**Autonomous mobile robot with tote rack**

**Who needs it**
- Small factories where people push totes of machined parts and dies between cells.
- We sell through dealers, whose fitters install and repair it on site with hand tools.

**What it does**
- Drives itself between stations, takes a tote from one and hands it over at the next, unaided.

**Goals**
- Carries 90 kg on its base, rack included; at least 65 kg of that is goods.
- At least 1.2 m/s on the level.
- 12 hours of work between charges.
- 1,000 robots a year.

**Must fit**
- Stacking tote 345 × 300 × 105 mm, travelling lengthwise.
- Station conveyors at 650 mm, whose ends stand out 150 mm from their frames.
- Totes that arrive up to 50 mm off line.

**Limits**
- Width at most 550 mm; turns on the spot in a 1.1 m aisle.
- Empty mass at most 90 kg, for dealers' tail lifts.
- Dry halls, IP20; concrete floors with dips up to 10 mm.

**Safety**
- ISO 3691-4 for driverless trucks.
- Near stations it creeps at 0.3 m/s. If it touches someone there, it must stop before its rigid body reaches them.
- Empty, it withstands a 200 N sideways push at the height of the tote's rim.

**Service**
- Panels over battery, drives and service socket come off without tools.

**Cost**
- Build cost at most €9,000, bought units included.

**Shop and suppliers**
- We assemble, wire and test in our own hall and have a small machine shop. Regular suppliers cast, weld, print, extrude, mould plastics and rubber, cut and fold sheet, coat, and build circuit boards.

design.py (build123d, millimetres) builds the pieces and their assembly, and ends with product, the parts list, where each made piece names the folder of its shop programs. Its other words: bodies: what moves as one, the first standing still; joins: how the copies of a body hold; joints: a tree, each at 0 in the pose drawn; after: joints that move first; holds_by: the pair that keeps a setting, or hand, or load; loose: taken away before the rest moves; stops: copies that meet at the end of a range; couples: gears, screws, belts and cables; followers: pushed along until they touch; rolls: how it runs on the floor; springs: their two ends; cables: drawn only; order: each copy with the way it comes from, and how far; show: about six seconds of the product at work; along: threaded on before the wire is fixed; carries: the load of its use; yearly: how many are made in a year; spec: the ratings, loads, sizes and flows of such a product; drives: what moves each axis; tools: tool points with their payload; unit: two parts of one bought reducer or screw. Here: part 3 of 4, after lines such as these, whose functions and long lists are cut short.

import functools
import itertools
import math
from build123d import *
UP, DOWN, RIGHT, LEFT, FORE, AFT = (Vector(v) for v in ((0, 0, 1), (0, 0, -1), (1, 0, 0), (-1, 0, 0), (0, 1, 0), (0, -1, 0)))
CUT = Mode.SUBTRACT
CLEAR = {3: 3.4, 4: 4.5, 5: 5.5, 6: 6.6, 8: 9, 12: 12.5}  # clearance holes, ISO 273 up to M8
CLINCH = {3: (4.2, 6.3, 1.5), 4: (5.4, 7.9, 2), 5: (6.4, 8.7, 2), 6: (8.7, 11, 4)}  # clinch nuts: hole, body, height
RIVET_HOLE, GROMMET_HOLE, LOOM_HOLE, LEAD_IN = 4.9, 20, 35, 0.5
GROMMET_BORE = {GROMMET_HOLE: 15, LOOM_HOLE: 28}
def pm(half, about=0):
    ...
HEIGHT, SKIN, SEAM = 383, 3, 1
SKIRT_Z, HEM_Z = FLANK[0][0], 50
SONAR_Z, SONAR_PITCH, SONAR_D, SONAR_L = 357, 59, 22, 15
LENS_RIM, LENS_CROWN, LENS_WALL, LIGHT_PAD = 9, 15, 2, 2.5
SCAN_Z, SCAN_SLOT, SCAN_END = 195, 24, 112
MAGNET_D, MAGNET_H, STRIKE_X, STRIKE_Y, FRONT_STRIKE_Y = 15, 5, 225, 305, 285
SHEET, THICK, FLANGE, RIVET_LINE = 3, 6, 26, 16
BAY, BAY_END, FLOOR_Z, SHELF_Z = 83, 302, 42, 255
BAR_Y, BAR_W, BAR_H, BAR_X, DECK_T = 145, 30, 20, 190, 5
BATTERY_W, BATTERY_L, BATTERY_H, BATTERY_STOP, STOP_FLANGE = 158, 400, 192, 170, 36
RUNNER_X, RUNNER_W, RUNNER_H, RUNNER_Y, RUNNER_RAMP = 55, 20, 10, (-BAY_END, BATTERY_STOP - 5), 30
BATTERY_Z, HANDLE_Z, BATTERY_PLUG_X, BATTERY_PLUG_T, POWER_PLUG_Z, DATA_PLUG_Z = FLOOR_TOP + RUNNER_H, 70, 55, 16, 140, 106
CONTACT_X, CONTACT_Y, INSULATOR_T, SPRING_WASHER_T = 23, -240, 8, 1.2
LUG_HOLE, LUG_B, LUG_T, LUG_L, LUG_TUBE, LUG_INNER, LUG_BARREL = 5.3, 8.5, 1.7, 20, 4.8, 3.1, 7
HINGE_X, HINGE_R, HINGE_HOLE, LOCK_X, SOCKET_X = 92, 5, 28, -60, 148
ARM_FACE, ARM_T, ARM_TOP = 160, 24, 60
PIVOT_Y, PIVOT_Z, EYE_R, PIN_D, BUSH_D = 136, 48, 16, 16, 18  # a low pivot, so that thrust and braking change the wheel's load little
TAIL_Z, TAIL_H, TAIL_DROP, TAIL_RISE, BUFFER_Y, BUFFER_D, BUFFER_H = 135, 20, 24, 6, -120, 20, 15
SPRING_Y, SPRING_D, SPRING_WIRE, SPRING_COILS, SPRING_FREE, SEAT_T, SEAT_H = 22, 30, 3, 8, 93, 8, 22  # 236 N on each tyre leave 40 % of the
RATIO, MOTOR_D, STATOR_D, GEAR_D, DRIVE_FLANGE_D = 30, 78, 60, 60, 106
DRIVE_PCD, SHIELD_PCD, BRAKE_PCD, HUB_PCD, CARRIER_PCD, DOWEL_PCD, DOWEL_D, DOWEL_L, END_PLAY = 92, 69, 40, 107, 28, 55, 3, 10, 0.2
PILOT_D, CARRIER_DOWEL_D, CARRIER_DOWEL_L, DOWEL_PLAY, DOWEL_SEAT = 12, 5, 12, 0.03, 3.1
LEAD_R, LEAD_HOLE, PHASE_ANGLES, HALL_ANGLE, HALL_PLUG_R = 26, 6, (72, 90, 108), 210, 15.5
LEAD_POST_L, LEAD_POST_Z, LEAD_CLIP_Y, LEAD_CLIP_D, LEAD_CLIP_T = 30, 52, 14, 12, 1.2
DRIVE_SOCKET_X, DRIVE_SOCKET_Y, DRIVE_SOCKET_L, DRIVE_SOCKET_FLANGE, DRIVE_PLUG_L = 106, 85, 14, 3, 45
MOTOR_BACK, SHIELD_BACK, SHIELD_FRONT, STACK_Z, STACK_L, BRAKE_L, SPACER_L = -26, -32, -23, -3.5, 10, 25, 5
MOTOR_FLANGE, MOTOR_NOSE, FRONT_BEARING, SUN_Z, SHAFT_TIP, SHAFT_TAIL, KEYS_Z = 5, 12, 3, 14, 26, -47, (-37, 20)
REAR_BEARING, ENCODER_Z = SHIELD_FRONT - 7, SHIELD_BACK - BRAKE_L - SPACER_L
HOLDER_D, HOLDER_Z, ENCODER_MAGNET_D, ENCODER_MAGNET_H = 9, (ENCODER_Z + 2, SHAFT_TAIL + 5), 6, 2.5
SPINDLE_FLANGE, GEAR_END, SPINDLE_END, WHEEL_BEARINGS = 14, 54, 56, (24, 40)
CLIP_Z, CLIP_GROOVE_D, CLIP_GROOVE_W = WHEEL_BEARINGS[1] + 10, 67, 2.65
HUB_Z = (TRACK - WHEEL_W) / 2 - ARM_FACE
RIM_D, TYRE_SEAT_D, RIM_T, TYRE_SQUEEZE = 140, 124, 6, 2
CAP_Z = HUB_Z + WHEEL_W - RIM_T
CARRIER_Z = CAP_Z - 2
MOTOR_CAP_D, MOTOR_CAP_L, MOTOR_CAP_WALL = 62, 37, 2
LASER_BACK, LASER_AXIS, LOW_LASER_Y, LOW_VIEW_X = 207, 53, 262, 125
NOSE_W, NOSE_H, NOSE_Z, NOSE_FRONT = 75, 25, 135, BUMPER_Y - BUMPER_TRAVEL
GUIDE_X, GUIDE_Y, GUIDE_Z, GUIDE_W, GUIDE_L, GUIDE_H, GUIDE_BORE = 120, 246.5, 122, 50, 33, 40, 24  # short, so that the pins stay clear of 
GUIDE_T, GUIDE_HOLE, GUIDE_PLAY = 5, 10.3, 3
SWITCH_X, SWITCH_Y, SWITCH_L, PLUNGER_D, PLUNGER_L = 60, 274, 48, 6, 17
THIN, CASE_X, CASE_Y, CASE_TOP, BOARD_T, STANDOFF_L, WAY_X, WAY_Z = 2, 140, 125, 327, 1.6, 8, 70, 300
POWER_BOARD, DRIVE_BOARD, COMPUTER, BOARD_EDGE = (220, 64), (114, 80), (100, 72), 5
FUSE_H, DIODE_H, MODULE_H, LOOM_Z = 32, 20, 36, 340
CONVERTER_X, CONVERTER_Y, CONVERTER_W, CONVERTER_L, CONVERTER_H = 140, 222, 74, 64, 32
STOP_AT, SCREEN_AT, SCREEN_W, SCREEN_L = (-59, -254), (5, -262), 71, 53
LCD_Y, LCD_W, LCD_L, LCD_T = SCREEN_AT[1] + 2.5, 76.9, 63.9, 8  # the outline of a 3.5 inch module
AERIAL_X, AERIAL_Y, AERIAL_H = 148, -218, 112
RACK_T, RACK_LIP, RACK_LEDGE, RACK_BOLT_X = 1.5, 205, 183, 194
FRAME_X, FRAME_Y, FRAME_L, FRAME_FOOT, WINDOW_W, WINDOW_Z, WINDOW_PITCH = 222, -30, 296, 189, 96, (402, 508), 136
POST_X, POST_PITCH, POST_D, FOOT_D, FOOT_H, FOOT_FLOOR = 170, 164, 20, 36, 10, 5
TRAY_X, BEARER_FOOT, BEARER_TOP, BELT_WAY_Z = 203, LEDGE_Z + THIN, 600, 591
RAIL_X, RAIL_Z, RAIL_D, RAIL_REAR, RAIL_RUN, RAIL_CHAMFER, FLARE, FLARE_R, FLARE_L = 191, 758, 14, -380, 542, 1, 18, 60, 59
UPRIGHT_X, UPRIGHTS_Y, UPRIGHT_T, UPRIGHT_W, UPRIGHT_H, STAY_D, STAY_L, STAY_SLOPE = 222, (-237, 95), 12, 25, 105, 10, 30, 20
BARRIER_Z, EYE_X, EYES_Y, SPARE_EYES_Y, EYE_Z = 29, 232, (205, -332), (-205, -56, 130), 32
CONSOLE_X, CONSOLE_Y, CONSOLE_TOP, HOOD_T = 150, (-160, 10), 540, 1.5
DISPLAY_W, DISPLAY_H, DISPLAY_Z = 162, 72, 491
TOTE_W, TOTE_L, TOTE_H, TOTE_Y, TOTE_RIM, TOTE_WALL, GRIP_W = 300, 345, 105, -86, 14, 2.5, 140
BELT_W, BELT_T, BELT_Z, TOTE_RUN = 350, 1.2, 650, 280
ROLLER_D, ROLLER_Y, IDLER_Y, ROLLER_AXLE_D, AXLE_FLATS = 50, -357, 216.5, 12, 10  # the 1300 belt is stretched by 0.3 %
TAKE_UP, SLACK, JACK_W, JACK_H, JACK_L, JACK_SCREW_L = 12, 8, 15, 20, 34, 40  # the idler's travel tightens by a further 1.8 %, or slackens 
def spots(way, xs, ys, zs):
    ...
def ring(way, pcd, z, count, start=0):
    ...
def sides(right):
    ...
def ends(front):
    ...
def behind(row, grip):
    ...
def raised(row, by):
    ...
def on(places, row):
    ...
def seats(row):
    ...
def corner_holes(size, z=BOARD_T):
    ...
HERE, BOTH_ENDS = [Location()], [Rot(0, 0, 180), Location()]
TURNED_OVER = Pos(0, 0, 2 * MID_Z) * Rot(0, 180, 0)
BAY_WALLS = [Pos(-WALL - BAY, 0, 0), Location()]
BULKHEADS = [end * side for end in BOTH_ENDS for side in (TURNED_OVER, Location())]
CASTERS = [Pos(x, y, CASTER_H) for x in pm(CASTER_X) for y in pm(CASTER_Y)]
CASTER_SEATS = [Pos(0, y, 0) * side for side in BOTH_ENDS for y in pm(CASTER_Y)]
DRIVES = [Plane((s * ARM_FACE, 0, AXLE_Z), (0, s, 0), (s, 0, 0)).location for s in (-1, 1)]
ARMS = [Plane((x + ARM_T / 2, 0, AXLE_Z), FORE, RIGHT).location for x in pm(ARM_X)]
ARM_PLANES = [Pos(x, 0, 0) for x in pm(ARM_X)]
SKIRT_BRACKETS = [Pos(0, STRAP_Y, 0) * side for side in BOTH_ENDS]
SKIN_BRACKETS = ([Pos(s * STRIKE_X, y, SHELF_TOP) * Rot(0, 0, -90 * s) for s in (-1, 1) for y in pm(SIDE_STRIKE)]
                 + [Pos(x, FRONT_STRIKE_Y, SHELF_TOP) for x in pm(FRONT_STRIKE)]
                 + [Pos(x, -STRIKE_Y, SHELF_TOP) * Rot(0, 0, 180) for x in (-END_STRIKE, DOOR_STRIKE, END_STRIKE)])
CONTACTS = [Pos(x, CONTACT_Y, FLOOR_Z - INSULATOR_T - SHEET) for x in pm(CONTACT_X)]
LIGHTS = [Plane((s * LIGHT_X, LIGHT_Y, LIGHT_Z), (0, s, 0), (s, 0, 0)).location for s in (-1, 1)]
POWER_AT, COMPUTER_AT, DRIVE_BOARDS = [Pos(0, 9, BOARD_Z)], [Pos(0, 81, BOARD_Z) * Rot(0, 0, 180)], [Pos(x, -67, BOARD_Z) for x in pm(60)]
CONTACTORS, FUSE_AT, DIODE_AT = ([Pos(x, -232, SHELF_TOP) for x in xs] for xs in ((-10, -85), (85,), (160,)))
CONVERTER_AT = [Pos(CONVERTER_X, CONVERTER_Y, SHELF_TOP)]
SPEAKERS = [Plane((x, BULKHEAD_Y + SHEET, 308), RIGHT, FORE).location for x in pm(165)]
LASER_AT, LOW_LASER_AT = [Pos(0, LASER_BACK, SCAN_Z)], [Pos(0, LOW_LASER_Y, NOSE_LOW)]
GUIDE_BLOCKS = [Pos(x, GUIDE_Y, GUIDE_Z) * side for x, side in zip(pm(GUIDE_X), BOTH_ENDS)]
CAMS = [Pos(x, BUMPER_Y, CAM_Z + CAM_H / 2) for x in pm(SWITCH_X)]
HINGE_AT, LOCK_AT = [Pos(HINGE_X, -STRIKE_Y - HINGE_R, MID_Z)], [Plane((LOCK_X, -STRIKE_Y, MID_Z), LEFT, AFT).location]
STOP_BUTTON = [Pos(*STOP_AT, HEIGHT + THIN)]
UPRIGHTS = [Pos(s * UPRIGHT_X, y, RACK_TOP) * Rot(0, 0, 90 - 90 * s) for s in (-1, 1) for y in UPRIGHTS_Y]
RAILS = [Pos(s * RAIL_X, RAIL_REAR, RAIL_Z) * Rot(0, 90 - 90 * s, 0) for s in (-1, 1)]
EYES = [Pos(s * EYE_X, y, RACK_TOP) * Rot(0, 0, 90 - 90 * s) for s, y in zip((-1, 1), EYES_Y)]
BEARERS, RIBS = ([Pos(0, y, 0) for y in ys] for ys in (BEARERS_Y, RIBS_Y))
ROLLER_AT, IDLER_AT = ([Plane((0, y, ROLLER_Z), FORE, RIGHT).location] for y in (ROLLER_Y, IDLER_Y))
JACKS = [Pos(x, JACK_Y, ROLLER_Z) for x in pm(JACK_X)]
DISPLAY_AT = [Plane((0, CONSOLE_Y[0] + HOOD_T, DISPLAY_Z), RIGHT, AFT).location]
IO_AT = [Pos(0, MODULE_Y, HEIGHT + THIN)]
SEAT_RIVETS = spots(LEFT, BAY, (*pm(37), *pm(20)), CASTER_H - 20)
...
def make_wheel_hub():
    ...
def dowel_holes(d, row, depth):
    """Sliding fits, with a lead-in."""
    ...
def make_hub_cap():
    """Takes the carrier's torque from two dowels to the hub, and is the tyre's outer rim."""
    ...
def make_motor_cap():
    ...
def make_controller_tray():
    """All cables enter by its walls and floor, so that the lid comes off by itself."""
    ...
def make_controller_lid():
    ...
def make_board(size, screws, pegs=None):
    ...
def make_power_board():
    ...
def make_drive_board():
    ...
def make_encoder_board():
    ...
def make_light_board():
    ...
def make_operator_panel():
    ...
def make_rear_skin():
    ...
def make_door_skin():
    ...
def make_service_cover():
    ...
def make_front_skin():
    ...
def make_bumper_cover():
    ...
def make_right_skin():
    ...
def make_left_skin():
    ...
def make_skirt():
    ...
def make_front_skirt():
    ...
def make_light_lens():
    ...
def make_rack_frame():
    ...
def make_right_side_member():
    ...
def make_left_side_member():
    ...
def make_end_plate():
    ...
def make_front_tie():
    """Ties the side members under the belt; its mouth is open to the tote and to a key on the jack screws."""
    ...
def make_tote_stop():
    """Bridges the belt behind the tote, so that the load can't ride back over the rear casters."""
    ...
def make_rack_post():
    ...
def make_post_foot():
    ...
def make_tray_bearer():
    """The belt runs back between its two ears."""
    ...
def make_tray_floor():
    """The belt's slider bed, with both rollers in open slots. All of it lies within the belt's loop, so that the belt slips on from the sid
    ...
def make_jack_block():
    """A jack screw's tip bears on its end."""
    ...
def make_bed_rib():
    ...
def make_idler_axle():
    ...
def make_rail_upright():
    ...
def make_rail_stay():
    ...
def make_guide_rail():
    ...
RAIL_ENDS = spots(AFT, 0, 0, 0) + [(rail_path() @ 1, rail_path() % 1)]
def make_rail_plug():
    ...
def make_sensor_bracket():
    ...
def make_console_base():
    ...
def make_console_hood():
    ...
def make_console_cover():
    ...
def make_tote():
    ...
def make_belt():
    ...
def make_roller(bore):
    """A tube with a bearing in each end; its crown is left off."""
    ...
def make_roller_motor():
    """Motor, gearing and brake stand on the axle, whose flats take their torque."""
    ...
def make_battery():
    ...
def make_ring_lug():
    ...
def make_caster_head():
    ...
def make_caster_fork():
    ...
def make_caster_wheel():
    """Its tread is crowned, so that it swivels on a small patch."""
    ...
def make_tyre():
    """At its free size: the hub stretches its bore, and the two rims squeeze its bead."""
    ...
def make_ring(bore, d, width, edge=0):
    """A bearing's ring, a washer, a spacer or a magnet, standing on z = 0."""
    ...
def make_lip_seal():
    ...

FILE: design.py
def make_stator():
    low = STACK_Z - STACK_L
    with BuildPart() as stator:
        turned([(43, low), (STATOR_D, low), (STATOR_D, STACK_Z - LEAD_IN), (STATOR_D - 1, STACK_Z), (43, STACK_Z)])
        with BuildSketch(Plane.XY.offset(low - 4.5)):  # 18 coils
            with PolarLocations(24.6, 18):
                RectangleRounded(5, 6.5, 1.2)
        extrude(amount=STACK_L + 9)
        disc(55, low - 7, low - 4.5, 44)  # Hall sensor board
    return stator.part


def make_sun_gear():
    with BuildPart() as gear:
        disc(14.5, SUN_Z, SHAFT_TIP, 6)
        block((0, 4), pm(KEY_W / 2), (SUN_Z, SHAFT_TIP), mode=CUT)
    return gear.part


def make_ring_gear():
    d, end = GEAR_D - 0.04, GEAR_END - END_PLAY
    with BuildPart() as gear:
        turned([(50, MOTOR_NOSE), (d, MOTOR_NOSE), (d, end - LEAD_IN), (d - 1, end), (47, end), (47, GEAR_END - 4), (50, GEAR_END - 4)])
        dowel_holes(DOWEL_D, GEAR_DOWELS, DOWEL_L / 2 + 1)
    return gear.part


def make_planet_carrier():
    pilot, tip = PILOT_D - 0.03, CAP_Z + RIM_T
    with BuildPart() as carrier:
        disc(44.8, 44, CARRIER_Z)
        for z, pcd, planet in ((17, 32.4, 17.2), (32, 29.4, 20.2)):  # two stages of three planets, between their cheeks
            disc(49, z - 2, z, 15)
            disc(planet, 0, 10, row=ring(UP, pcd, z, 3, 4 * z))
            disc(49, z + 10, z + 13)
        disc(49, 45, GEAR_END - 4.2)
        turned([(0, CARRIER_Z), (pilot, CARRIER_Z), (pilot, tip - 1), (pilot - 2, tip), (0, tip)])
        holes(6, CARRIER_SCREWS, 18)
        holes(CARRIER_DOWEL_D - 0.02, CARRIER_DOWELS, CARRIER_DOWEL_L / 2)
    return carrier.part


def make_brake_body():
    with BuildPart() as brake:
        disc(46, SHIELD_BACK - BRAKE_L, SHIELD_BACK - 6.6, 14)  # coil
        disc(45.5, SHIELD_BACK - 6.6, SHIELD_BACK - 4, 14)  # armature plate
        disc(5, 0, 4, row=BRAKE_SCREWS)
        holes(3.2, raised(BRAKE_SCREWS, BRAKE_L), BRAKE_L)
    return brake.part


def make_brake_disc():
    with BuildPart() as rotor:
        disc(34, SHIELD_BACK - 4, SHIELD_BACK, 6)
        disc(10.5, SHIELD_BACK - 9, SHIELD_BACK - 4, 6)
        block((0, 4), pm(KEY_W / 2), (SHIELD_BACK - 9, SHIELD_BACK), mode=CUT)
    return rotor.part


def make_key():
    with BuildPart() as key:
        with BuildSketch(Plane((KEY_FLOOR, 0, 0), UP, RIGHT)):
            SlotOverall(KEY_L, KEY_W)
        extrude(amount=KEY_W)
    return key.part


def make_bush(bore, d, length, flange):
    with BuildPart() as bush:
        turned([(bore, 1), (flange, 1), (flange, 0), (d, 0), (d, 1.8 - length), (d - 0.6, 1 - length), (bore, 1 - length)])
    return bush.part


def make_clip(groove, d, t, gap):
    with BuildPart() as clip:
        disc(d, 0, t, groove)
        block((0, d), pm(gap / 2), (0, t), mode=CUT)
    return clip.part


def make_buffer():
    with BuildPart() as buffer:
        turned([(0, -10), (6, -10), (6, 0), (BUFFER_D, 0), (BUFFER_D, BUFFER_H), (0, BUFFER_H)])
    return buffer.part


def make_grommet(hole, panel):
    bore = GROMMET_BORE[hole]
    with BuildPart() as grommet:
        turned([(bore, 2), (hole + 5, 2, 1), (hole + 5, 0), (hole, 0), (hole, -panel), (hole + 3, -panel), (hole - 1, -panel - 3), (bore, -panel - 3)])
    return grommet.part


def make_drive_socket():
    with BuildPart() as socket:
        disc(20, -DRIVE_SOCKET_L, 0)
        disc(28, 0, DRIVE_SOCKET_FLANGE)
        disc(23, 0, DRIVE_SOCKET_FLANGE + 12, 19)  # M23 x 1
    return socket.part


def make_drive_plug():
    with BuildPart() as shell:
        turned([(23, 0), (27, 0), (27, 18), (24, 18), (24, DRIVE_PLUG_L - 10), (18, DRIVE_PLUG_L), (0, DRIVE_PLUG_L), (0, 13), (23, 13)])
    return shell.part


def make_lead_post():
    with BuildPart() as post:
        add(make_nut(4, 7, LEAD_POST_L))
        disc(4, -8, LEAD_POST_L - 8)
    return post.part


def make_lead_clip():
    """The leads run along y; the legs lie on the post's end."""
    base, r, span = -ARM_T - LEAD_POST_L, LEAD_CLIP_D / 2, pm(5, LEAD_POST_Z)
    with BuildPart() as clip:
        prism("y", span, oblong((0, LEAD_CLIP_Y + 5), (base - 2 * LEAD_CLIP_T, base)))
        loop = spots(FORE, 0, 0, base - r - LEAD_CLIP_T)
        disc(LEAD_CLIP_D + 2 * LEAD_CLIP_T, *span, row=loop)
        disc(LEAD_CLIP_D, *span, row=loop, mode=CUT)
        holes(4.4, spots(UP, LEAD_CLIP_Y, LEAD_POST_Z, base))
    return clip.part


def make_hinge_leaf(s):
    """s = 1: the fixed leaf with the pin; s = -1: the door's leaf."""
    with BuildPart() as leaf:
        block((s * (HINGE_R + 0.5), s * 40), (HINGE_R - SHEET, HINGE_R), pm(40))
        for low, high in ([(-40, -15), (15, 40)] if s > 0 else [pm(14.9)]):
            disc(2 * HINGE_R, low, high)
            block((0, s * 8), (HINGE_R - SHEET, HINGE_R), (low, high))
        disc(4 if s > 0 else 4.1, -40, 40, mode=Mode.ADD if s > 0 else CUT)
        holes(RIVET_HOLE, HINGE_RIVETS)
    return leaf.part


def make_lock_barrel():
    with BuildPart() as barrel:
        disc(16, -16, 0, 11.1)
        block(pm(10), pm(6.75), (-16, 0), mode=Mode.INTERSECT)
        turned([(11.1, 0), (19, 0), (17, 2), (11.1, 2)])
    return barrel.part


def make_lock_wing():
    with BuildPart() as wing:
        disc(11, -16.2, 2.1)
        disc(13, 2.1, 4)
        block(pm(10), pm(2), (4, 16), 1.5)
        block(pm(3.5), pm(3.5), (-18.2, -16.2))  # square for the cam
    return wing.part


def make_lock_cam():
    with BuildPart() as cam:
        block((-6.5, 30), pm(6.5), (-18.2, -16.2), 4)
        disc(11, -20, -18.2)  # its screw's head
        block(pm(3.5), pm(3.5), (-18.2, -16.2), mode=CUT)
    return cam.part


def make_safety_laser():
    """Hangs head down; z = 0 is the scan plane."""
    with BuildPart() as laser:
        prism("z", (24, 116), symmetric((51, 0, 4), (51, 105, 30)))
        disc(15, 0, 22, row=spots(AFT, 0, 0, WAY_Z - SCAN_Z))  # system plug
        holes(5, LASER_SCREWS, 9)
    return laser.part


def make_laser_window():
    with BuildPart() as window:
        turned([(0, 24), (94, 24), (78, -24), (84, -24), (84, -36, 4), (0, -36)], spots(UP, 0, LASER_AXIS, 0))
    return window.part


def make_low_laser():
    with BuildPart() as laser:
        block(pm(30), (-15, 45), (-48, 0), 6)
        turned([(0, -48), (56, -48), (48, -86, 5), (0, -86)], spots(UP, 0, 15, 0))
        disc(12, 0, 14, row=spots(AFT, 0, -15, -20))  # M12 plug
        holes(4, LOW_LASER_SCREWS, 8)
    return laser.part


def make_bumper_switch():
    with BuildPart() as switch:
        disc(12, -SWITCH_L, 10)
        with BuildSketch():
            RegularPolygon(7.5, 6, major_radius=False)
        extrude(amount=4)
        holes(6.1, spots(UP, 0, 0, 10), 16)
    return switch.part


def make_switch_plunger():
    with BuildPart() as plunger:
        disc(PLUNGER_D, 0, PLUNGER_L - PLUNGER_D / 2)
        with Locations((0, 0, PLUNGER_L - PLUNGER_D / 2)):
            Sphere(PLUNGER_D / 2)
    return plunger.part


def make_converter():
    with BuildPart() as converter:
        block(pm(CONVERTER_W / 2 + 13), pm(10), (0, 4), 6)
        block(pm(CONVERTER_W / 2), pm(CONVERTER_L / 2), (0, CONVERTER_H), 3)
        with Locations((0, 0, CONVERTER_H)), GridLocations(8, 0, 8, 1):  # cooling ribs
            Box(5, CONVERTER_L, 14, mode=CUT)
        holes(CLEAR[4], CONVERTER_SCREWS)
    return converter.part


def make_contactor():
    with BuildPart() as contactor:
        block(pm(33), pm(8), (0, 4), 6)
        turned([(0, 0), (40, 0), (40, 46, 3), (0, 46)])
        disc(8, 0, 8, row=spots(UP, pm(10), 0, 46))  # terminals
        holes(CLEAR[4], EAR_SCREWS)
    return contactor.part


def make_eared_box(depth, height):
    """The fuse block, the charging diode and the rack's input module."""
    with BuildPart() as box:
        block(pm(33), pm(8), (0, 4), 6)
        block(pm(21), pm(depth / 2), (0, height), 3)
        holes(CLEAR[4], EAR_SCREWS)
    return box.part


def make_computer():
    with BuildPart() as computer:
        add(make_board(COMPUTER, corner_holes(COMPUTER)))
        block(pm(30), (-28, 12), (BOARD_T, 7))
        with Locations((0, -8, 13)), GridLocations(7, 0, 9, 1):  # heat sink
            Box(2, 40, 12)
        with Locations((0, 26, BOARD_T + 6)), GridLocations(19, 0, 4, 1):  # network, USB and serial sockets
            Box(16, 16, 12)
    return computer.part


def make_speaker():
    with BuildPart() as speaker:
        block(pm(26), pm(26), (0, 1), 5)
        turned([(0, 0), (47, 0), (30, -18), (40, -18), (40, -32), (0, -32)])
        turned([(0, 1), (44, 1), (14, -10), (0, -7)], mode=CUT)
        holes(CLEAR[3], SPEAKER_SCREWS, 1)
    return speaker.part


def make_sonar():
    with BuildPart() as sonar:
        turned([(0, -6), (SONAR_D + 4, -6), (SONAR_D + 4, 0), (SONAR_D, 0), (SONAR_D, SONAR_L), (SONAR_D - 3, SONAR_L), (SONAR_D - 3, SONAR_L - 1.5), (0, SONAR_L - 1.5)])
    return sonar.part


def make_aerial():
    with BuildPart() as aerial:
        turned([(0, -14), (6, -14), (6, 0), (16, 0), (16, 6), (11, 9), (10, 50), (7, AERIAL_H, 2.5), (0, AERIAL_H)])
    return aerial.part


def make_stop_button_body():
    with BuildPart() as button:
        turned([(0, -28), (16, -28), (16, 0), (30, 0), (30, 2), (22, 5), (12.1, 5), (12.1, -6), (0, -6)])
    return button.part


def make_stop_button_head():
    with BuildPart() as head:
        turned([(0, -2), (12, -2), (12, 9), (29, 11), (29, 21, 4), (0, 22)])
    return head.part


def make_panel_part(length):
    """A piezo button or a socket with an M12 x 1 body."""
    with BuildPart() as part:
        turned([(0, -length), (12, -length), (12, 0), (17, 0), (15, 3), (10, 3), (9, 2), (0, 2)])
    return part.part


def make_key_switch():
    with BuildPart() as switch:
        add(make_panel_part(18))
        block(pm(0.7), pm(3), (-10, 3), mode=CUT)
    return switch.part

def make_operator_screen():
    """Bonded under the panel; its cover glass fills the window."""
    with BuildPart() as screen:
        block(pm(LCD_W / 2), pm(LCD_L / 2, LCD_Y - SCREEN_AT[1]), (-LCD_T, 0))
        block(pm(SCREEN_W / 2), pm(SCREEN_L / 2), (0, THIN), 1)
    return screen.part


def display_glass(mode):
    block((4 - DISPLAY_W / 2, DISPLAY_W / 2 - 28), pm(DISPLAY_H / 2 - 4), (6, 7), mode=mode)


def make_touch_screen():
    with BuildPart() as case:
        block(pm(112), pm(DISPLAY_H / 2 + 2), (-8, 0), 3)
        block(pm(DISPLAY_W / 2), pm(DISPLAY_H / 2), (-30, 7), 2)
        display_glass(CUT)
        holes(3, DISPLAY_SCREWS)
    return case.part


def make_touch_glass():
    with BuildPart() as glass:
        display_glass(Mode.ADD)
    return glass.part


def make_light_barrier(depth):
    """The sensor, or its flat reflector."""
    back = -UPRIGHT_T / 2
    with BuildPart() as sensor:
        block((back - depth, back), pm(11), pm(25, BARRIER_Z), 2)
        holes(12, spots(LEFT, back - depth, 0, BARRIER_Z + 12), 1)
        holes(3, raised(BARRIER_SCREWS, -UPRIGHT_T), 6)
    return sensor.part


def make_photo_eye():
    with BuildPart() as sensor:
        block((-24, 0), pm(6), pm(15, EYE_Z), 1.5)
        holes(7, spots(LEFT, -24, 0, pm(5, EYE_Z)), 1)
        holes(3, raised(EYE_SCREWS, -THIN), 8)
    return sensor.part


# Fasteners
SOCKETS = {"ISO4762": {3: 2.5, 4: 3, 5: 4, 6: 5, 8: 6}, "ISO4026": {5: 2.5}, "other": {3: 2, 4: 2.5, 5: 3, 6: 4, 8: 5}}
CAP_HEAD, BUTTON_HEAD = {3: 5.5, 4: 7, 5: 8.5, 6: 10, 8: 13}, {3: 5.7, 4: 7.6, 5: 9.5, 6: 10.5, 8: 14}
PAN_HEAD = {2.2: (4.2, 1.8), 2.9: (5.5, 2.4), 4.2: (8, 3.5)}


def make_screw(name):
    standard, size = name.split()
    d, length = (float(v) for v in size.lstrip("M").split("x"))
    shank = [(0, -length), (0.8 * d, -length), (d, 0.1 * d - length)]
    if standard == "ISO4762":
        head = [(d, 0), (CAP_HEAD[d], 0), (CAP_HEAD[d], 0.9 * d), (CAP_HEAD[d] - 0.2 * d, d)]
    elif standard == "ISO7380":
        head = [(d, 0), (BUTTON_HEAD[d], 0), (BUTTON_HEAD[d], 0.08 * d), (0.72 * BUTTON_HEAD[d], 0.44 * d, 0.8 * d), (0.75 * d, 0.55 * d)]
    elif standard == "ISO10642":
        head = [(d, -0.62 * d), (2.24 * d, 0)]
    elif standard == "TAPPING":
        shank = [(0, -length), (0.2 * d, -length), (d, 0.8 * d - length)]
        head = [(d, 0), (PAN_HEAD[d][0], 0), (*PAN_HEAD[d], 0.4 * d)]
    else:
        head = [(d, 0)]
    top = head[-1][1]
    with BuildPart() as screw:
        turned([*shank, *head, (0, top)])
        with BuildSketch(Plane.XY.offset(top)):
            RegularPolygon(SOCKETS.get(standard, SOCKETS["other"]).get(d, 0.6 * d) / 2, 6, major_radius=False)
        extrude(amount=-0.35 * d, mode=CUT)
    return screw.part


def make_nut(d, flats, height, collar=0):
    with BuildPart() as nut:
        with BuildSketch():
            RegularPolygon(flats / 2, 6, major_radius=False)
        extrude(amount=height)
        if collar:
            turned([(0, height), (0.94 * flats, height), (0.8 * flats, collar), (0, collar)])
        disc(d, 0, max(height, collar), mode=CUT)
    return nut.part


def make_clinch_nut(m):
    shank, d, height = CLINCH[m]
    with BuildPart() as nut:
        turned([(m, -0.9), (shank, -0.9), (shank, 0), (d, 0), (d, height), (m, height)])
    return nut.part


def make_blind_rivet(grip):
    with BuildPart() as rivet:
        turned([(0, 0.6), (3, 0.6), (3, 2), (7, 1.6), (10, 0.7), (10, 0), (4.8, 0), (4.8, -grip), (6.4, -grip), (7, -grip - 2), (5, -grip - 5), (4, -grip - 6.5), (0, -grip - 6.5)])
    return rivet.part


# Where each row of fasteners and small fittings sits: name of the row, piece, spots (left before right)
LOWER_SEATS = on(ARMS, ARM_SEATS)
ROWS = {
    "floor screws": ("Button screw M5x8", sides(FLOOR_SCREWS)),
    "wall nuts": ("Clinch nut M5", behind(sides(FLOOR_SCREWS), 2 * SHEET)),
    "outrigger rivets": ("Blind rivet", OUTRIGGER_RIVETS),
    "seat rivets": ("Long blind rivet", on(CASTER_SEATS, SEAT_RIVETS)),
    "bulkhead rivets": ("Blind rivet", sides(ends(BULKHEAD_RIVETS))),
    "foot rivets": ("Long blind rivet", sides(ends(FOOT_RIVETS))),
    "battery stop rivets": ("Blind rivet", sides(BATTERY_STOP_RIVETS)),
    "post rivets": ("Blind rivet", sides(POST_RIVETS)),
    "spring wall rivets": ("Blind rivet", sides(SPRING_WALL_RIVETS)),
    "spring shelf rivets": ("Blind rivet", sides(SPRING_SHELF_RIVETS)),
    "bracket rivets": ("Blind rivet", on(SKIN_BRACKETS, BRACKET_RIVETS)),
    "hinge rivets": ("Blind rivet", on(HINGE_AT, HINGE_RIVETS)),
    "shelf rivets": ("Long blind rivet", sides(ends(HEAD_RIVETS))),
    "runner screws": ("Button screw M4x12", sides(RUNNER_SCREWS)),
    "insulator screws": ("Button screw M4x20", raised(sides(INSULATOR_SCREWS), INSULATOR_T)),
    "contact screws": ("Countersunk screw M3x16", on(CONTACTS, CONTACT_SCREWS)),
    "contact nuts": ("Nut M3", behind(on(CONTACTS, CONTACT_SCREWS), SHEET + INSULATOR_T)),
    "contact studs": ("Contact stud", raised(on(CONTACTS, CONTACT_STUD), -SHEET)),
    "lug washers": ("Spring washer M5", raised(on(CONTACTS, CONTACT_STUD), LUG_T)),
    "lug nuts": ("Nut M5", raised(on(CONTACTS, CONTACT_STUD), LUG_T + SPRING_WASHER_T)),
    "skirt end screws": ("Button screw M4x16", SKIRT_END_HEADS),
    "floor nuts": ("Clinch nut M4", behind(SKIRT_END_SCREWS, SHEET)),
    "skirt side screws": ("Button screw M4x16", raised(SKIRT_SIDE_SCREWS, FLOOR_Z - SHEET - SKIRT_Z)),
    "outrigger nuts": ("Clinch nut M4", behind(OUTRIGGER_SCREWS, SHEET)),
    "strap nuts": ("Clinch nut M4", behind(SKIRT_BRACKET_SCREWS, SHEET)),
    "strap screws": ("Button screw M5x12", sides(on(ARM_PLANES[1:], STRAP_SCREWS))),
    "caster nuts": ("Lock nut M12", on(CASTERS, spots(UP, 0, 0, THICK))),
    "fork screws": ("Cap screw M6x16", on(ARM_PLANES, FORK_SCREWS)),
    "stop screws": ("Cap screw M6x12", on(ARM_PLANES, STOP_SCREWS)),
    "buffers": ("Rubber buffer", on(ARM_PLANES, BUFFERS)),
    "door buffer": ("Rubber buffer", DOOR_BUFFER),
    "buffer nut": ("Nut M6", behind(DOOR_BUFFER, SHEET)),
    "pivot pins": ("Pivot pin", sides(on(ARM_PLANES[1:], PIVOT))),
    "pivot bushes": ("Pivot bush", on(ARM_PLANES, BUSH_SEATS)),
    "lower seats": ("Spring seat", LOWER_SEATS),
    "upper seats": ("Spring seat", sides(UPPER_SEATS)),
    "springs": ("Suspension spring", raised(LOWER_SEATS, SEAT_T)),
    "lower seat screws": ("Cap screw M5x30", raised(LOWER_SEATS, SEAT_H)),
    "upper seat screws": ("Cap screw M5x30", raised(sides(UPPER_SEATS), SEAT_H)),
    "upper seat nuts": ("Clinch nut M5", behind(sides(UPPER_SEATS), SHEET)),
    "drive screws": ("Cap screw M6x35", on(DRIVES, DRIVE_SCREWS)),
    "gear dowels": ("Gear dowel", on(DRIVES, raised(GEAR_DOWELS, -DOWEL_L / 2))),
    "lead bushes": ("Lead bush", on(DRIVES, raised(MOTOR_LEADS, SHIELD_BACK - SHIELD_FRONT))),
    "lead posts": ("Lead post", LEAD_POSTS),
    "lead clip screws": ("Button screw M4x8", raised(LEAD_POSTS, LEAD_POST_L + 2 * LEAD_CLIP_T)),
    "shield screws": ("Cap screw M3x12", on(DRIVES, SHIELD_SCREWS)),
    "spacers": ("Encoder spacer", on(DRIVES, raised(BRAKE_SCREWS, BRAKE_L))),
    "brake screws": ("Cap screw M3x40", on(DRIVES, raised(BRAKE_SCREWS, BRAKE_L + SPACER_L + BOARD_T))),
    "motor cap screws": ("Button screw M3x6", on(DRIVES, raised(MOTOR_CAP_SCREWS, MOTOR_CAP_WALL))),
    "hub screws": ("Button screw M5x16", on(DRIVES, HUB_SCREWS)),
    "carrier screws": ("Button screw M6x16", on(DRIVES, CARRIER_SCREWS)),
    "carrier dowels": ("Carrier dowel", on(DRIVES, raised(CARRIER_DOWELS, -CARRIER_DOWEL_L / 2))),
    "drive sockets": ("Drive socket", DRIVE_SOCKETS),
    "drive socket nuts": ("Panel nut M20", behind(DRIVE_SOCKETS, SHEET)),
    "drive plugs": ("Drive plug", raised(DRIVE_SOCKETS, DRIVE_SOCKET_FLANGE)),
    "nose screws": ("Cap screw M6x65", NOSE_SCREWS),
    "bumper switches": ("Bumper switch", SWITCHES),
    "guide screws": ("Button screw M4x12", on(GUIDE_BLOCKS, raised(GUIDE_THREADS, GUIDE_T))),
    "bumper pins": ("Bumper pin", GUIDE_PINS),
    "bumper springs": ("Bumper spring", GUIDES),
    "bumper clips": ("Bumper clip", behind(GUIDE_PINS, -GUIDE_GROOVE)),
    "bumper pin screws": ("Button screw M6x16", raised(GUIDE_PINS, THICK)),
    "cam screws": ("Button screw M4x12", raised(on(CAMS, CAM_THREADS), THICK)),
    "cover screws": ("Tapping screw 4.2x16", COVER_SCREWS),
    "low laser screws": ("Cap screw M4x30", raised(on(LOW_LASER_AT, LOW_LASER_SCREWS), NOSE_H)),
    "laser screws": ("Button screw M5x10", raised(on(LASER_AT, LASER_SCREWS), SHEET)),
    "laser foot screws": ("Button screw M5x10", LASER_FOOT_SCREWS),
    "laser nuts": ("Clinch nut M5", behind(LASER_FOOT_SCREWS, 2 * SHEET)),
    "shelf nuts": ("Clinch nut M4", behind(CASE_SCREWS, THIN + SHEET) + behind(SHELF_UNIT_SCREWS, 4 + SHEET)),
    "shelf screws": ("Button screw M4x10", CASE_SCREWS + SHELF_UNIT_SCREWS),
    "shelf grommets": ("Chassis grommet", SHELF_WAYS),
    "standoffs": ("Standoff", raised(BOARD_SCREWS, -BOARD_T - STANDOFF_L)),
    "board screws": ("Button screw M3x6", BOARD_SCREWS),
    "lid screws": ("Button screw M4x8", LID_SCREWS),
    "lid nuts": ("Clinch nut M4", behind(LID_SCREWS, 2 * THIN)),
    "tray grommets": ("Case grommet", CASE_WAYS),
    "loom grommets": ("Tray grommet", TRAY_WAYS),
    "member grommets": ("Member grommet", ends(MEMBER_WAYS)),
    "speaker screws": ("Button screw M3x8", on(SPEAKERS, SPEAKER_SCREWS)),
    "speaker nuts": ("Clinch nut M3", behind(on(SPEAKERS, SPEAKER_SCREWS), 1 + SHEET)),
    "bar screws": ("Cap screw M6x16", ends(BAR_SCREWS)),
    "deck screws": ("Countersunk screw M6x16", ends(DECK_SCREWS)),
    "deck grommet": ("Deck grommet", DECK_WAY),
    "panel screws": ("Button screw M3x6", PANEL_SCREWS),
    "button nuts": ("Panel nut M12", behind(BUTTONS, THIN)),
    "stop button nut": ("Panel nut M16", on(STOP_BUTTON, spots(DOWN, 0, 0, -THIN))),
    "lock nut": ("Panel nut M16", on(LOCK_AT, spots(DOWN, 0, 0, -SHEET))),
    "service socket": ("Service socket", SERVICE_SOCKET),
    "socket nut": ("Panel nut M12", behind(SERVICE_SOCKET, SHEET)),
    "aerials": ("Aerial", AERIALS),
    "aerial nuts": ("Nut M6", behind(AERIALS, DECK_T)),
    "light screws": ("Tapping screw 2.2x6.5", on(LIGHTS, LIGHT_SCREWS)),
    "lens screws": ("Tapping screw 2.9x13", on(LIGHTS, LENS_SCREWS)),
    "side magnets": ("Skin magnet", sides(SIDE_MAGNETS)),
    "front magnets": ("Skin magnet", FRONT_MAGNETS),
    "rear magnets": ("Skin magnet", REAR_MAGNETS),
    "door magnets": ("Skin magnet", DOOR_MAGNETS),
    "service magnets": ("Skin magnet", SERVICE_MAGNETS),
    "frame screws": ("Cap screw M6x12", sides(FRAME_SCREWS)),
    "deck nuts": ("Clinch nut M6", behind(sides(FRAME_SCREWS), RACK_T + DECK_T)),
    "post feet": ("Post foot", POSTS),
    "posts": ("Rack post", raised(POSTS, FOOT_FLOOR)),
    "post foot screws": ("Cap screw M8x25", behind(POSTS, DECK_T)),
    "post head screws": ("Cap screw M8x16", raised(POSTS, BEARER_FOOT - HEIGHT)),
    "bearer screws": ("Cap screw M6x12", sides(RACK_SCREWS + OVERHANG_SCREWS)),
    "frame nuts": ("Clinch nut M6", behind(sides(RACK_SCREWS), THIN + 2 * RACK_T)),
    "ledge nuts": ("Clinch nut M6", sides(behind(OVERHANG_SCREWS, THIN + RACK_T) + behind(RACK_EARTH, RACK_T))),
    "deck earth screw": ("Cap screw M6x12", DECK_EARTH),
    "rack earth screws": ("Cap screw M6x12", sides(RACK_EARTH)),
    "tray screws": ("Countersunk screw M3x8", on(RIBS, TRAY_SCREWS)),
    "tray nuts": ("Clinch nut M3", behind(on(RIBS, TRAY_SCREWS), SHEET + THIN)),
    "bed screws": ("Button screw M4x8", on(BEARERS, BED_SCREWS)),
    "bed nuts": ("Clinch nut M4", behind(on(BEARERS, BED_SCREWS), SHEET + THIN)),
    "roller nuts": ("Thin nut M12", ROLLER_NUTS),
    "jack block screws": ("Button screw M4x20", JACK_BLOCK_SCREWS),
    "cheek nuts": ("Clinch nut M4", behind(JACK_BLOCK_SCREWS, JACK_W + SHEET)),
    "jack screws": ("Set screw M5x40", raised(JACK_TIPS, JACK_SCREW_L)),
    "jack nuts": ("Nut M5", raised(JACK_TIPS, SLACK + ROLLER_AXLE_D)),
    "tote stop screws": ("Button screw M5x8", sides(TOTE_STOP_SCREWS)),
    "tote stop nuts": ("Clinch nut M5", behind(sides(TOTE_STOP_SCREWS), SHEET + RACK_T)),
    "spare screws": ("Button screw M4x8", sides(SPARE_SCREWS)),
    "spare nuts": ("Clinch nut M4", behind(sides(SPARE_SCREWS), RACK_T)),
    "bearer grommets": ("Case grommet", on(BEARERS[:1], BEARER_WAYS[1:]) + on(BEARERS[-1:], BEARER_WAYS[:1])),
    "plate washers": ("Washer M8", sides(PLATE_SCREWS + TIE_SCREWS)),
    "plate screws": ("Cap screw M8x16", raised(sides(PLATE_SCREWS + TIE_SCREWS), 1.6)),
    "plate nuts": ("Nut M8", sides(behind(PLATE_SCREWS, 2 * RACK_T) + behind(TIE_SCREWS, SHEET + RACK_T))),
    "upright screws": ("Button screw M5x10", on(UPRIGHTS, UPRIGHT_SCREWS)),
    "stays": ("Rail stay", sides(raised(spots(STAY_WAY, RAIL_X, UPRIGHTS_Y, RAIL_Z), RAIL_D / 2))),
    "rail plugs": ("Rail plug", on(RAILS, RAIL_ENDS)),
    "set screws": ("Set screw M5x8", on(UPRIGHTS, raised(SET_SCREW, 8 - (UPRIGHT_W - STAY_D) / 2))),
    "barrier screws": ("Cap screw M3x16", on(UPRIGHTS[::2], BARRIER_SCREWS)),
    "eye screws": ("Button screw M3x8", on(EYES, EYE_SCREWS)),
    "eye foot screws": ("Button screw M4x8", on(EYES, EYE_FOOT_SCREWS)),
    "eye nuts": ("Clinch nut M4", behind(on(EYES, EYE_FOOT_SCREWS), THIN + RACK_T)),
    "console screws": ("Button screw M4x8", CONSOLE_SCREWS),
    "module screws": ("Button screw M4x12", on(IO_AT, EAR_SCREWS)),
    "console grommets": ("Case grommet", CONSOLE_WAYS),
    "hood screws": ("Button screw M4x8", HOOD_SCREWS),
    "hood nuts": ("Clinch nut M4", behind(HOOD_SCREWS, HOOD_T + THIN)),
    "hatch screws": ("Button screw M4x8", HATCH_SCREWS),
    "hatch nuts": ("Clinch nut M4", behind(HATCH_SCREWS, 2 * HOOD_T)),
    "display screws": ("Button screw M3x8", on(DISPLAY_AT, DISPLAY_SCREWS)),
}
GROMMETS = {"Chassis grommet": (GROMMET_HOLE, SHEET), "Case grommet": (GROMMET_HOLE, THIN), "Deck grommet": (GROMMET_HOLE, DECK_T),
            "Member grommet": (LOOM_HOLE, SHEET), "Tray grommet": (LOOM_HOLE, THIN)}
STANDARDS = {"Cap": "ISO4762", "Button": "ISO7380", "Countersunk": "ISO10642", "Set": "ISO4026", "Tapping": "TAPPING"}
SCREWS = {piece: f"{STANDARDS[piece.split()[0]]} {piece.split()[2]}" for piece, _ in ROWS.values() if " screw " in piece}


def copies(piece, places=HERE, *shifts):
    return [at * shift * piece for at in places for shift in shifts or HERE]


def rows_of(name, piece=None):
    return copies(piece or make_screw(SCREWS[name]), [at for kind, row in ROWS.values() if kind == name for at in seats(row)])


if __name__ == "__main__":
    motor_bearings, wheel_bearings = ([Pos(0, 0, z) for z in zs] for zs in ((FRONT_BEARING, REAR_BEARING), WHEEL_BEARINGS))
    button = make_panel_part(18)
    assembly = Compound(children=[
        Location() * make_bay_floor(),  # Bay floor-1
        *copies(make_bay_wall(), BAY_WALLS),  # Bay wall
        *copies(make_caster_seat(), CASTER_SEATS),  # Caster seat
        *copies(make_bulkhead(), BULKHEADS),  # Bulkhead
        Location() * make_battery_stop(),  # Battery stop-1
        Location() * make_outrigger(),  # Outrigger-1
        *copies(make_skirt_bracket(), SKIRT_BRACKETS),  # Skirt bracket
        Location() * make_shelf(),  # Shelf-1
        *copies(make_cross_member(), BOTH_ENDS),  # Cross member
        *copies(make_load_bar(), BOTH_ENDS),  # Load bar
        Location() * make_deck(),  # Deck-1
        *copies(make_skin_bracket(), SKIN_BRACKETS),  # Skin bracket
        *copies(make_door_post(), [TURNED_OVER, Location()]),  # Door post
        Location() * make_battery_door(),  # Battery door-1
        HINGE_AT[0] * make_hinge_leaf(1),  # Hinge fixed leaf-1
        HINGE_AT[0] * make_hinge_leaf(-1),  # Hinge moving leaf-1
        LOCK_AT[0] * make_lock_barrel(),  # Latch barrel-1
        LOCK_AT[0] * make_lock_wing(),  # Latch wing-1
        LOCK_AT[0] * make_lock_cam(),  # Latch cam-1
        *copies(make_battery_runner(), [Pos(-2 * RUNNER_X, 0, 0), Location()]),  # Battery runner
        Pos(0, BATTERY_STOP, BATTERY_Z) * make_battery(),  # Battery-1
        Location() * make_contact_insulator(),  # Contact insulator-1
        *copies(make_charging_contact(), CONTACTS),  # Charging contact
        *rows_of("Contact stud", make_ring(0, 5, 12)),  # Contact stud
        *copies(make_ring_lug(), CONTACTS, Pos(CONTACT_STUD[0][0]) * Rot(0, 0, -90)),  # Ring lug
        *copies(make_caster_head(), CASTERS),  # Caster head
        *copies(make_caster_fork(), CASTERS),  # Caster fork
        *copies(make_caster_wheel(), CASTERS),  # Caster wheel
        *copies(make_pivot_bracket(), ARM_PLANES),  # Pivot bracket
        *rows_of("Pivot pin", make_pivot_pin()),  # Pivot pin
        *rows_of("Pivot bush", make_bush(PIN_D + 0.03, BUSH_D + 0.04, 12, 24)),  # Pivot bush
        *copies(make_swing_arm(), ARMS),  # Swing arm
        *copies(make_spring_bracket(), BOTH_ENDS),  # Spring bracket
        *rows_of("Spring seat", make_spring_seat()),  # Spring seat
        *rows_of("Suspension spring", make_suspension_spring()),  # Suspension spring
        *copies(make_stop_bracket(), ARM_PLANES),  # Stop bracket
        *rows_of("Rubber buffer", make_buffer()),  # Rubber buffer
        *copies(make_motor_housing(), DRIVES),  # Motor housing
        *copies(make_stator(), DRIVES),  # Motor stator
        *copies(make_ring(33, 41.8, STACK_L), DRIVES, Pos(0, 0, STACK_Z - STACK_L)),  # Motor rotor
        *copies(make_rotor_shaft(), DRIVES),  # Rotor shaft
        *copies(make_ring(8, 12.5, 7), DRIVES, *motor_bearings),  # Motor bearing inner
        *copies(make_ring(12.6, 22, 7, 0.3), DRIVES, *motor_bearings),  # Motor bearing outer
        *copies(make_end_shield(), DRIVES),  # End shield
        *rows_of("Lead bush", make_ring(5.2, LEAD_HOLE - 0.05, SHIELD_FRONT - SHIELD_BACK)),  # Lead bush
        *rows_of("Lead post", make_lead_post()),  # Lead post
        *copies(make_lead_clip(), DRIVES),  # Lead clip
        *copies(make_key(), DRIVES, *(Pos(0, 0, z) for z in KEYS_Z)),  # Shaft key
        *copies(make_brake_disc(), DRIVES),  # Brake disc
        *copies(make_brake_body(), DRIVES),  # Brake body
        *copies(make_magnet_holder(), DRIVES),  # Magnet holder
        *copies(make_ring(0, ENCODER_MAGNET_D, ENCODER_MAGNET_H), DRIVES, Pos(0, 0, HOLDER_Z[0])),  # Encoder magnet
        *copies(make_encoder_board(), DRIVES, Pos(0, 0, ENCODER_Z - BOARD_T)),  # Encoder board
        *copies(make_motor_cap(), DRIVES),  # Motor cap
        *copies(make_sun_gear(), DRIVES),  # Sun gear
        *copies(make_ring_gear(), DRIVES),  # Ring gear
        *rows_of("Gear dowel", make_ring(0, DOWEL_D, DOWEL_L, 0.3)),  # Gear dowel
        *copies(make_planet_carrier(), DRIVES),  # Planet carrier
        *rows_of("Carrier dowel", make_ring(0, CARRIER_DOWEL_D, CARRIER_DOWEL_L, LEAD_IN)),  # Carrier dowel
        *copies(make_spindle(), DRIVES),  # Spindle
        *copies(make_ring(70, 77, 10, 0.6), DRIVES, *wheel_bearings),  # Wheel bearing inner
        *copies(make_ring(77.1, 90, 10, 0.6), DRIVES, *wheel_bearings),  # Wheel bearing outer
        *copies(make_bearing_spacer(), DRIVES),  # Bearing spacer
        *copies(make_lip_seal(), DRIVES, Pos(0, 0, HUB_Z + LEAD_IN)),  # Lip seal
        *copies(make_clip(CLIP_GROOVE_D, 78, 2.5, 8), DRIVES, Pos(0, 0, CLIP_Z)),  # Spindle circlip
        *copies(make_wheel_hub(), DRIVES),  # Wheel hub
        *copies(make_tyre(), DRIVES),  # Tyre
        *copies(make_hub_cap(), DRIVES),  # Hub cap
        *rows_of("Drive socket", make_drive_socket()),  # Drive socket
        *rows_of("Drive plug", make_drive_plug()),  # Drive plug
        Location() * make_nose_bar(),  # Nose bar-1
        *copies(make_guide_block(), GUIDE_BLOCKS),  # Guide block

        *copies(make_front_guide(), [Pos(0, (GUIDE_L + GUIDE_T) / 2, 0) * at for at in GUIDE_BLOCKS]),  # Front guide
        *copies(make_rear_guide(), [Pos(0, -(GUIDE_L + GUIDE_T) / 2, 0) * at for at in GUIDE_BLOCKS]),  # Rear guide
        *rows_of("Bumper switch", make_bumper_switch()),  # Bumper switch
        *copies(make_switch_plunger(), seats(SWITCHES)),  # Switch plunger
        *copies(make_switch_cam(), CAMS),  # Switch cam
        *rows_of("Bumper pin", make_bumper_pin()),  # Bumper pin
        *rows_of("Bumper spring", make_bumper_spring()),  # Bumper spring
        *rows_of("Bumper clip", make_clip(GUIDE_GROOVE_D, 16, 1, 6.9)),  # Bumper clip
        Location() * make_bumper_bar(),  # Bumper bar-1
        Location() * make_bumper_cover(),  # Bumper cover-1
        LOW_LASER_AT[0] * make_low_laser(),  # Low laser-1
        Location() * make_laser_bracket(),  # Laser bracket-1
        LASER_AT[0] * make_safety_laser(),  # Safety laser-1
        LASER_AT[0] * make_laser_window(),  # Laser window-1
        Location() * make_controller_tray(),  # Controller tray-1
        Location() * make_controller_lid(),  # Controller lid-1
        POWER_AT[0] * make_power_board(),  # Power board-1
        *copies(make_drive_board(), DRIVE_BOARDS),  # Drive board
        COMPUTER_AT[0] * make_computer(),  # Computer-1
        *copies(make_contactor(), CONTACTORS),  # Contactor
        FUSE_AT[0] * make_eared_box(50, FUSE_H),  # Fuse block-1
        DIODE_AT[0] * make_eared_box(40, DIODE_H),  # Charging diode-1
        CONVERTER_AT[0] * make_converter(),  # Converter-1
        *copies(make_speaker(), SPEAKERS),  # Speaker
        *rows_of("Service socket", button),  # Service socket
        Location() * make_operator_panel(),  # Operator panel-1
        Pos(*SCREEN_AT, HEIGHT) * make_operator_screen(),  # Operator screen-1
        STOP_BUTTON[0] * make_stop_button_body(),  # Stop button body-1
        STOP_BUTTON[0] * make_stop_button_head(),  # Stop button head-1
        seats(BUTTONS)[0] * button,  # Brake button-1
        seats(BUTTONS)[1] * button,  # Off button-1
        seats(BUTTONS)[2] * button,  # On button-1
        seats(BUTTONS)[3] * make_key_switch(),  # Key switch-1
        *rows_of("Aerial", make_aerial()),  # Aerial
        Location() * make_skirt(),  # Skirt-1
        Location() * make_front_skirt(),  # Front skirt-1
        Location() * make_rear_skin(),  # Rear skin-1
        *copies(make_sonar(), seats(SONARS)),  # Sonar
        Location() * make_door_skin(),  # Door skin-1
        Location() * make_service_cover(),  # Service cover-1
        Location() * make_front_skin(),  # Front skin-1
        Location() * make_left_skin(),  # Left skin-1
        Location() * make_right_skin(),  # Right skin-1
        *copies(make_light_board(), LIGHTS, Pos(0, 0, LIGHT_PAD)),  # Light board
        *copies(make_light_lens(), LIGHTS),  # Light lens
        *rows_of("Skin magnet", make_ring(0, MAGNET_D, MAGNET_H)),  # Skin magnet
        *copies(make_rack_frame(), [Pos(0, 2 * FRAME_Y, 0) * BOTH_ENDS[0], Location()]),  # Rack frame
        *rows_of("Post foot", make_post_foot()),  # Post foot
        *rows_of("Rack post", make_rack_post()),  # Rack post
        Location() * make_left_side_member(),  # Left side member-1
        Location() * make_right_side_member(),  # Right side member-1
        *copies(make_tray_bearer(), BEARERS),  # Tray bearer
        Location() * make_tray_floor(),  # Tray floor-1
        *copies(make_bed_rib(), RIBS),  # Bed rib
        *copies(make_jack_block(), JACKS),  # Jack block
        ROLLER_AT[0] * make_roller_motor(),  # Roller motor-1
        ROLLER_AT[0] * make_roller(17.1),  # Roller tube-1
        IDLER_AT[0] * make_idler_axle(),  # Idler axle-1
        IDLER_AT[0] * make_roller(ROLLER_AXLE_D + 0.1),  # Idler roller-1
        Location() * make_belt(),  # Belt-1
        Location() * make_front_tie(),  # Front tie-1
        Location() * make_end_plate(),  # End plate-1
        Location() * make_tote_stop(),  # Tote stop-1
        *copies(make_rail_upright(), UPRIGHTS),  # Rail upright
        *rows_of("Rail stay", make_rail_stay()),  # Rail stay
        *copies(make_guide_rail(), RAILS),  # Guide rail
        *rows_of("Rail plug", make_rail_plug()),  # Rail plug
        UPRIGHTS[0] * make_light_barrier(22),  # Light barrier-1
        UPRIGHTS[2] * make_light_barrier(8),  # Barrier reflector-1
        *copies(make_sensor_bracket(), EYES),  # Sensor bracket
        *copies(make_photo_eye(), EYES),  # Photo eye
        Location() * make_console_base(),  # Console base-1
        Location() * make_console_hood(),  # Console hood-1
        Location() * make_console_cover(),  # Console cover-1
        IO_AT[0] * make_eared_box(60, MODULE_H),  # Input module-1
        DISPLAY_AT[0] * make_touch_screen(),  # Touch screen-1
        DISPLAY_AT[0] * make_touch_glass(),  # Touch glass-1
        Pos(0, TOTE_Y, BELT_Z) * make_tote(),  # Tote-1
        *rows_of("Chassis grommet", make_grommet(*GROMMETS["Chassis grommet"])),  # Chassis grommet
        *rows_of("Case grommet", make_grommet(*GROMMETS["Case grommet"])),  # Case grommet
        *rows_of("Deck grommet", make_grommet(*GROMMETS["Deck grommet"])),  # Deck grommet
        *rows_of("Member grommet", make_grommet(*GROMMETS["Member grommet"])),  # Member grommet
        *rows_of("Tray grommet", make_grommet(*GROMMETS["Tray grommet"])),  # Tray grommet
        *rows_of("Blind rivet", make_blind_rivet(2 * SHEET)),  # Blind rivet
        *rows_of("Long blind rivet", make_blind_rivet(3 * SHEET)),  # Long blind rivet
        *rows_of("Clinch nut M3", make_clinch_nut(3)),  # Clinch nut M3
        *rows_of("Clinch nut M4", make_clinch_nut(4)),  # Clinch nut M4
        *rows_of("Clinch nut M5", make_clinch_nut(5)),  # Clinch nut M5
        *rows_of("Clinch nut M6", make_clinch_nut(6)),  # Clinch nut M6
        *rows_of("Standoff", make_ring(3, CLINCH[3][0], STANDOFF_L)),  # Standoff
        *rows_of("Encoder spacer", make_ring(3.2, 6, SPACER_L)),  # Encoder spacer
        *rows_of("Washer M8", make_ring(8.4, 16, 1.6)),  # Washer M8
        *rows_of("Spring washer M5", make_ring(5.1, 9.2, SPRING_WASHER_T)),  # Spring washer M5
        *rows_of("Nut M3", make_nut(3, 5.5, 2.4)),  # Nut M3
        *rows_of("Nut M5", make_nut(5, 8, 4.7)),  # Nut M5
        *rows_of("Nut M6", make_nut(6, 10, 5.2)),  # Nut M6
        *rows_of("Nut M8", make_nut(8, 13, 6.8)),  # Nut M8
        *rows_of("Lock nut M12", make_nut(12, 18, 10.8, 14.4)),  # Lock nut M12
        *rows_of("Thin nut M12", make_nut(12, 18, 6)),  # Thin nut M12
        *rows_of("Panel nut M12", make_nut(12, 14, 3)),  # Panel nut M12
        *rows_of("Panel nut M16", make_nut(16, 19, 3)),  # Panel nut M16
        *rows_of("Panel nut M20", make_nut(20, 24, 3)),  # Panel nut M20
        *rows_of("Button screw M3x6"),  # Button screw M3x6
        *rows_of("Button screw M3x8"),  # Button screw M3x8
        *rows_of("Button screw M4x10"),  # Button screw M4x10
        *rows_of("Button screw M4x12"),  # Button screw M4x12
        *rows_of("Button screw M4x16"),  # Button screw M4x16
        *rows_of("Button screw M4x20"),  # Button screw M4x20
        *rows_of("Button screw M4x8"),  # Button screw M4x8
        *rows_of("Button screw M5x10"),  # Button screw M5x10
        *rows_of("Button screw M5x12"),  # Button screw M5x12
        *rows_of("Button screw M5x16"),  # Button screw M5x16
        *rows_of("Button screw M5x8"),  # Button screw M5x8
        *rows_of("Button screw M6x16"),  # Button screw M6x16
        *rows_of("Cap screw M3x12"),  # Cap screw M3x12
        *rows_of("Cap screw M3x16"),  # Cap screw M3x16
        *rows_of("Cap screw M3x40"),  # Cap screw M3x40
        *rows_of("Cap screw M4x30"),  # Cap screw M4x30
        *rows_of("Cap screw M5x30"),  # Cap screw M5x30
        *rows_of("Cap screw M6x12"),  # Cap screw M6x12
        *rows_of("Cap screw M6x16"),  # Cap screw M6x16
        *rows_of("Cap screw M6x35"),  # Cap screw M6x35
        *rows_of("Cap screw M6x65"),  # Cap screw M6x65
        *rows_of("Cap screw M8x16"),  # Cap screw M8x16
        *rows_of("Cap screw M8x25"),  # Cap screw M8x25
        *rows_of("Countersunk screw M3x16"),  # Countersunk screw M3x16
        *rows_of("Countersunk screw M3x8"),  # Countersunk screw M3x8
        *rows_of("Countersunk screw M6x16"),  # Countersunk screw M6x16
        *rows_of("Set screw M5x40"),  # Set screw M5x40
        *rows_of("Set screw M5x8"),  # Set screw M5x8
        *rows_of("Tapping screw 2.2x6.5"),  # Tapping screw 2.2x6.5
        *rows_of("Tapping screw 2.9x13"),  # Tapping screw 2.9x13
        *rows_of("Tapping screw 4.2x16"),  # Tapping screw 4.2x16
    ])


# Names of copies, and steps of assembly
SIDES, CORNERS = ("left", "right"), ("rear left", "front left", "rear right", "front right")


def all_of(piece, count):
    return [f"{piece}-{k + 1}" for k in range(count)]


def share(items, k, of=2):
    return items if k is None else items[k * len(items) // of:(k + 1) * len(items) // of]


def named(row, k=None, of=2):
    """The copies of a row, or its share k: the left or rear one is 0."""
    piece, places = ROWS[row]
    before = sum(len(ROWS[other][1]) for other in itertools.takewhile(row.__ne__, ROWS) if ROWS[other][0] == piece)
    return share(all_of(piece, before + len(places))[before:], k, of)


def own(k, *pieces):
    return [f"{piece}-{k + 1}" for piece in pieces]


def put(names, way, travel=400):
    """From one direction, or by a list of moves from its place outward."""
    return {"put": [names] if isinstance(names, str) else names, **({"path": way} if isinstance(way, list) else {"from": way, "travel": travel})}


def fit(*rows, k=None, of=2, travel=45):
    """Brings rows in along their own axes, one step for each direction."""
    steps = []
    for row in rows:
        ways = {}
        for name, (_, way) in zip(named(row, k, of), share(ROWS[row][1], k, of)):
            ways.setdefault(tuple(round(v, 6) + 0 for v in way), []).append(name)
        steps += [put(names, way, travel) for way, names in ways.items()]
    return steps


def unit(name, way, *steps, travel=400):
    """Built on the bench, then brought in."""
    return [{"group": name, "steps": list(steps)}, put("@" + name, way, travel)]


def side_frame_steps(k):
    """Riveted on the bench, where the tool has room on both sides of the wall."""
    out, side = (LEFT, RIGHT)[k], SIDES[k]
    return unit(
        f"{side} side frame", UP,
        put(own(k, "Bay wall"), UP), *fit("wall nuts", k=k), put(share(all_of("Caster seat", 4), k), out, 40), *fit("seat rivets", k=k),
        put([name for name, at in zip(all_of("Bulkhead", 4), BULKHEADS) if at.x_axis.direction.dot(out) > 0], out, 150), *fit("bulkhead rivets", "foot rivets", k=k),
        put(own(k, "Spring bracket"), UP, 100), *fit("spring wall rivets", "upper seat nuts", "upper seats", "upper seat screws", k=k),
        put(own(k, "Door post"), AFT, 60), *fit("post rivets", k=k))


def drive_steps(k):
    """The ring gear goes onto its dowels in plain sight, while the sun still turns freely; spindle and brake follow."""
    out, side = (LEFT, RIGHT)[k], SIDES[k]
    one = lambda piece, way: put(own(k, piece), way, 130)
    bearing = lambda kind, n, way: put(own(2 * k + n, f"{kind} bearing inner", f"{kind} bearing outer"), way, 60)
    return unit(
        f"{side} drive", DOWN,
        one("Swing arm", UP),
        *unit(f"{side} pivot", FORE, one("Pivot bracket", UP), *(put(name, [way * 12, AFT * 50]) for name, (_, way) in zip(named("pivot bushes", k), BUSH_SEATS)), travel=130),
        *fit("pivot pins", k=k, travel=60), *fit("lower seats", "lower seat screws", k=k),
        *unit(f"{side} motor", out, one("Motor housing", out), one("Motor stator", -out),
              *unit(f"{side} rotor", -out, one("Rotor shaft", out), one("Motor rotor", -out), bearing("Motor", 0, out), bearing("Motor", 1, -out),
                    put(share(all_of("Shaft key", 4), k), (AFT, FORE)[k], 40), travel=130),
              one("End shield", -out), *fit("lead bushes", "shield screws", "gear dowels", k=k), one("Sun gear", out), travel=130),
        put(own(k, "Ring gear", "Planet carrier"), out, 130), one("Spindle", out), *fit("drive screws", k=k),
        put(own(k, "Brake disc", "Brake body"), -out, 60), one("Magnet holder", -out), one("Encoder magnet", -out), *fit("spacers", k=k),
        one("Encoder board", -out), *fit("brake screws", k=k), one("Motor cap", -out), *fit("motor cap screws", k=k),
        *unit(f"{side} hub", out, one("Wheel hub", out), bearing("Wheel", 0, -out), one("Bearing spacer", out), bearing("Wheel", 1, out), one("Lip seal", -out),
              one("Tyre", out), travel=130),
        one("Spindle circlip", out), *fit("carrier dowels", k=k), one("Hub cap", out), *fit("hub screws", "carrier screws", "lead posts", k=k), one("Lead clip", -out),
        *fit("lead clip screws", "springs", k=k))


def suspension_steps(k):
    out, side = (LEFT, RIGHT)[k], SIDES[k]
    return [*drive_steps(k), *fit("fork screws", k=k),
            *unit(f"{side} stops", out, put(own(k, "Stop bracket"), UP), *fit("buffers", k=k, travel=20), travel=150), *fit("stop screws", k=k),
            *unit(f"{side} skirt bracket", out, put(own(k, "Skirt bracket"), UP), *fit("strap nuts", k=k), travel=100), *fit("strap screws", k=k)]


def side_member_steps(k):
    inward = (RIGHT, LEFT)[k]
    return unit(f"{SIDES[k]} side member", UP, put(SIDE_MEMBERS[k], UP), *fit("ledge nuts", "eye nuts", "spare nuts", "tote stop nuts", "spare screws", "rack earth screws", k=k),
                put(share(all_of("Rail upright", 4), k), UP, 130), *fit("upright screws", k=k), put(own(k, "Sensor bracket"), UP, 60), *fit("eye foot screws", k=k),
                put(own(k, "Photo eye"), inward, 60), *fit("eye screws", k=k))
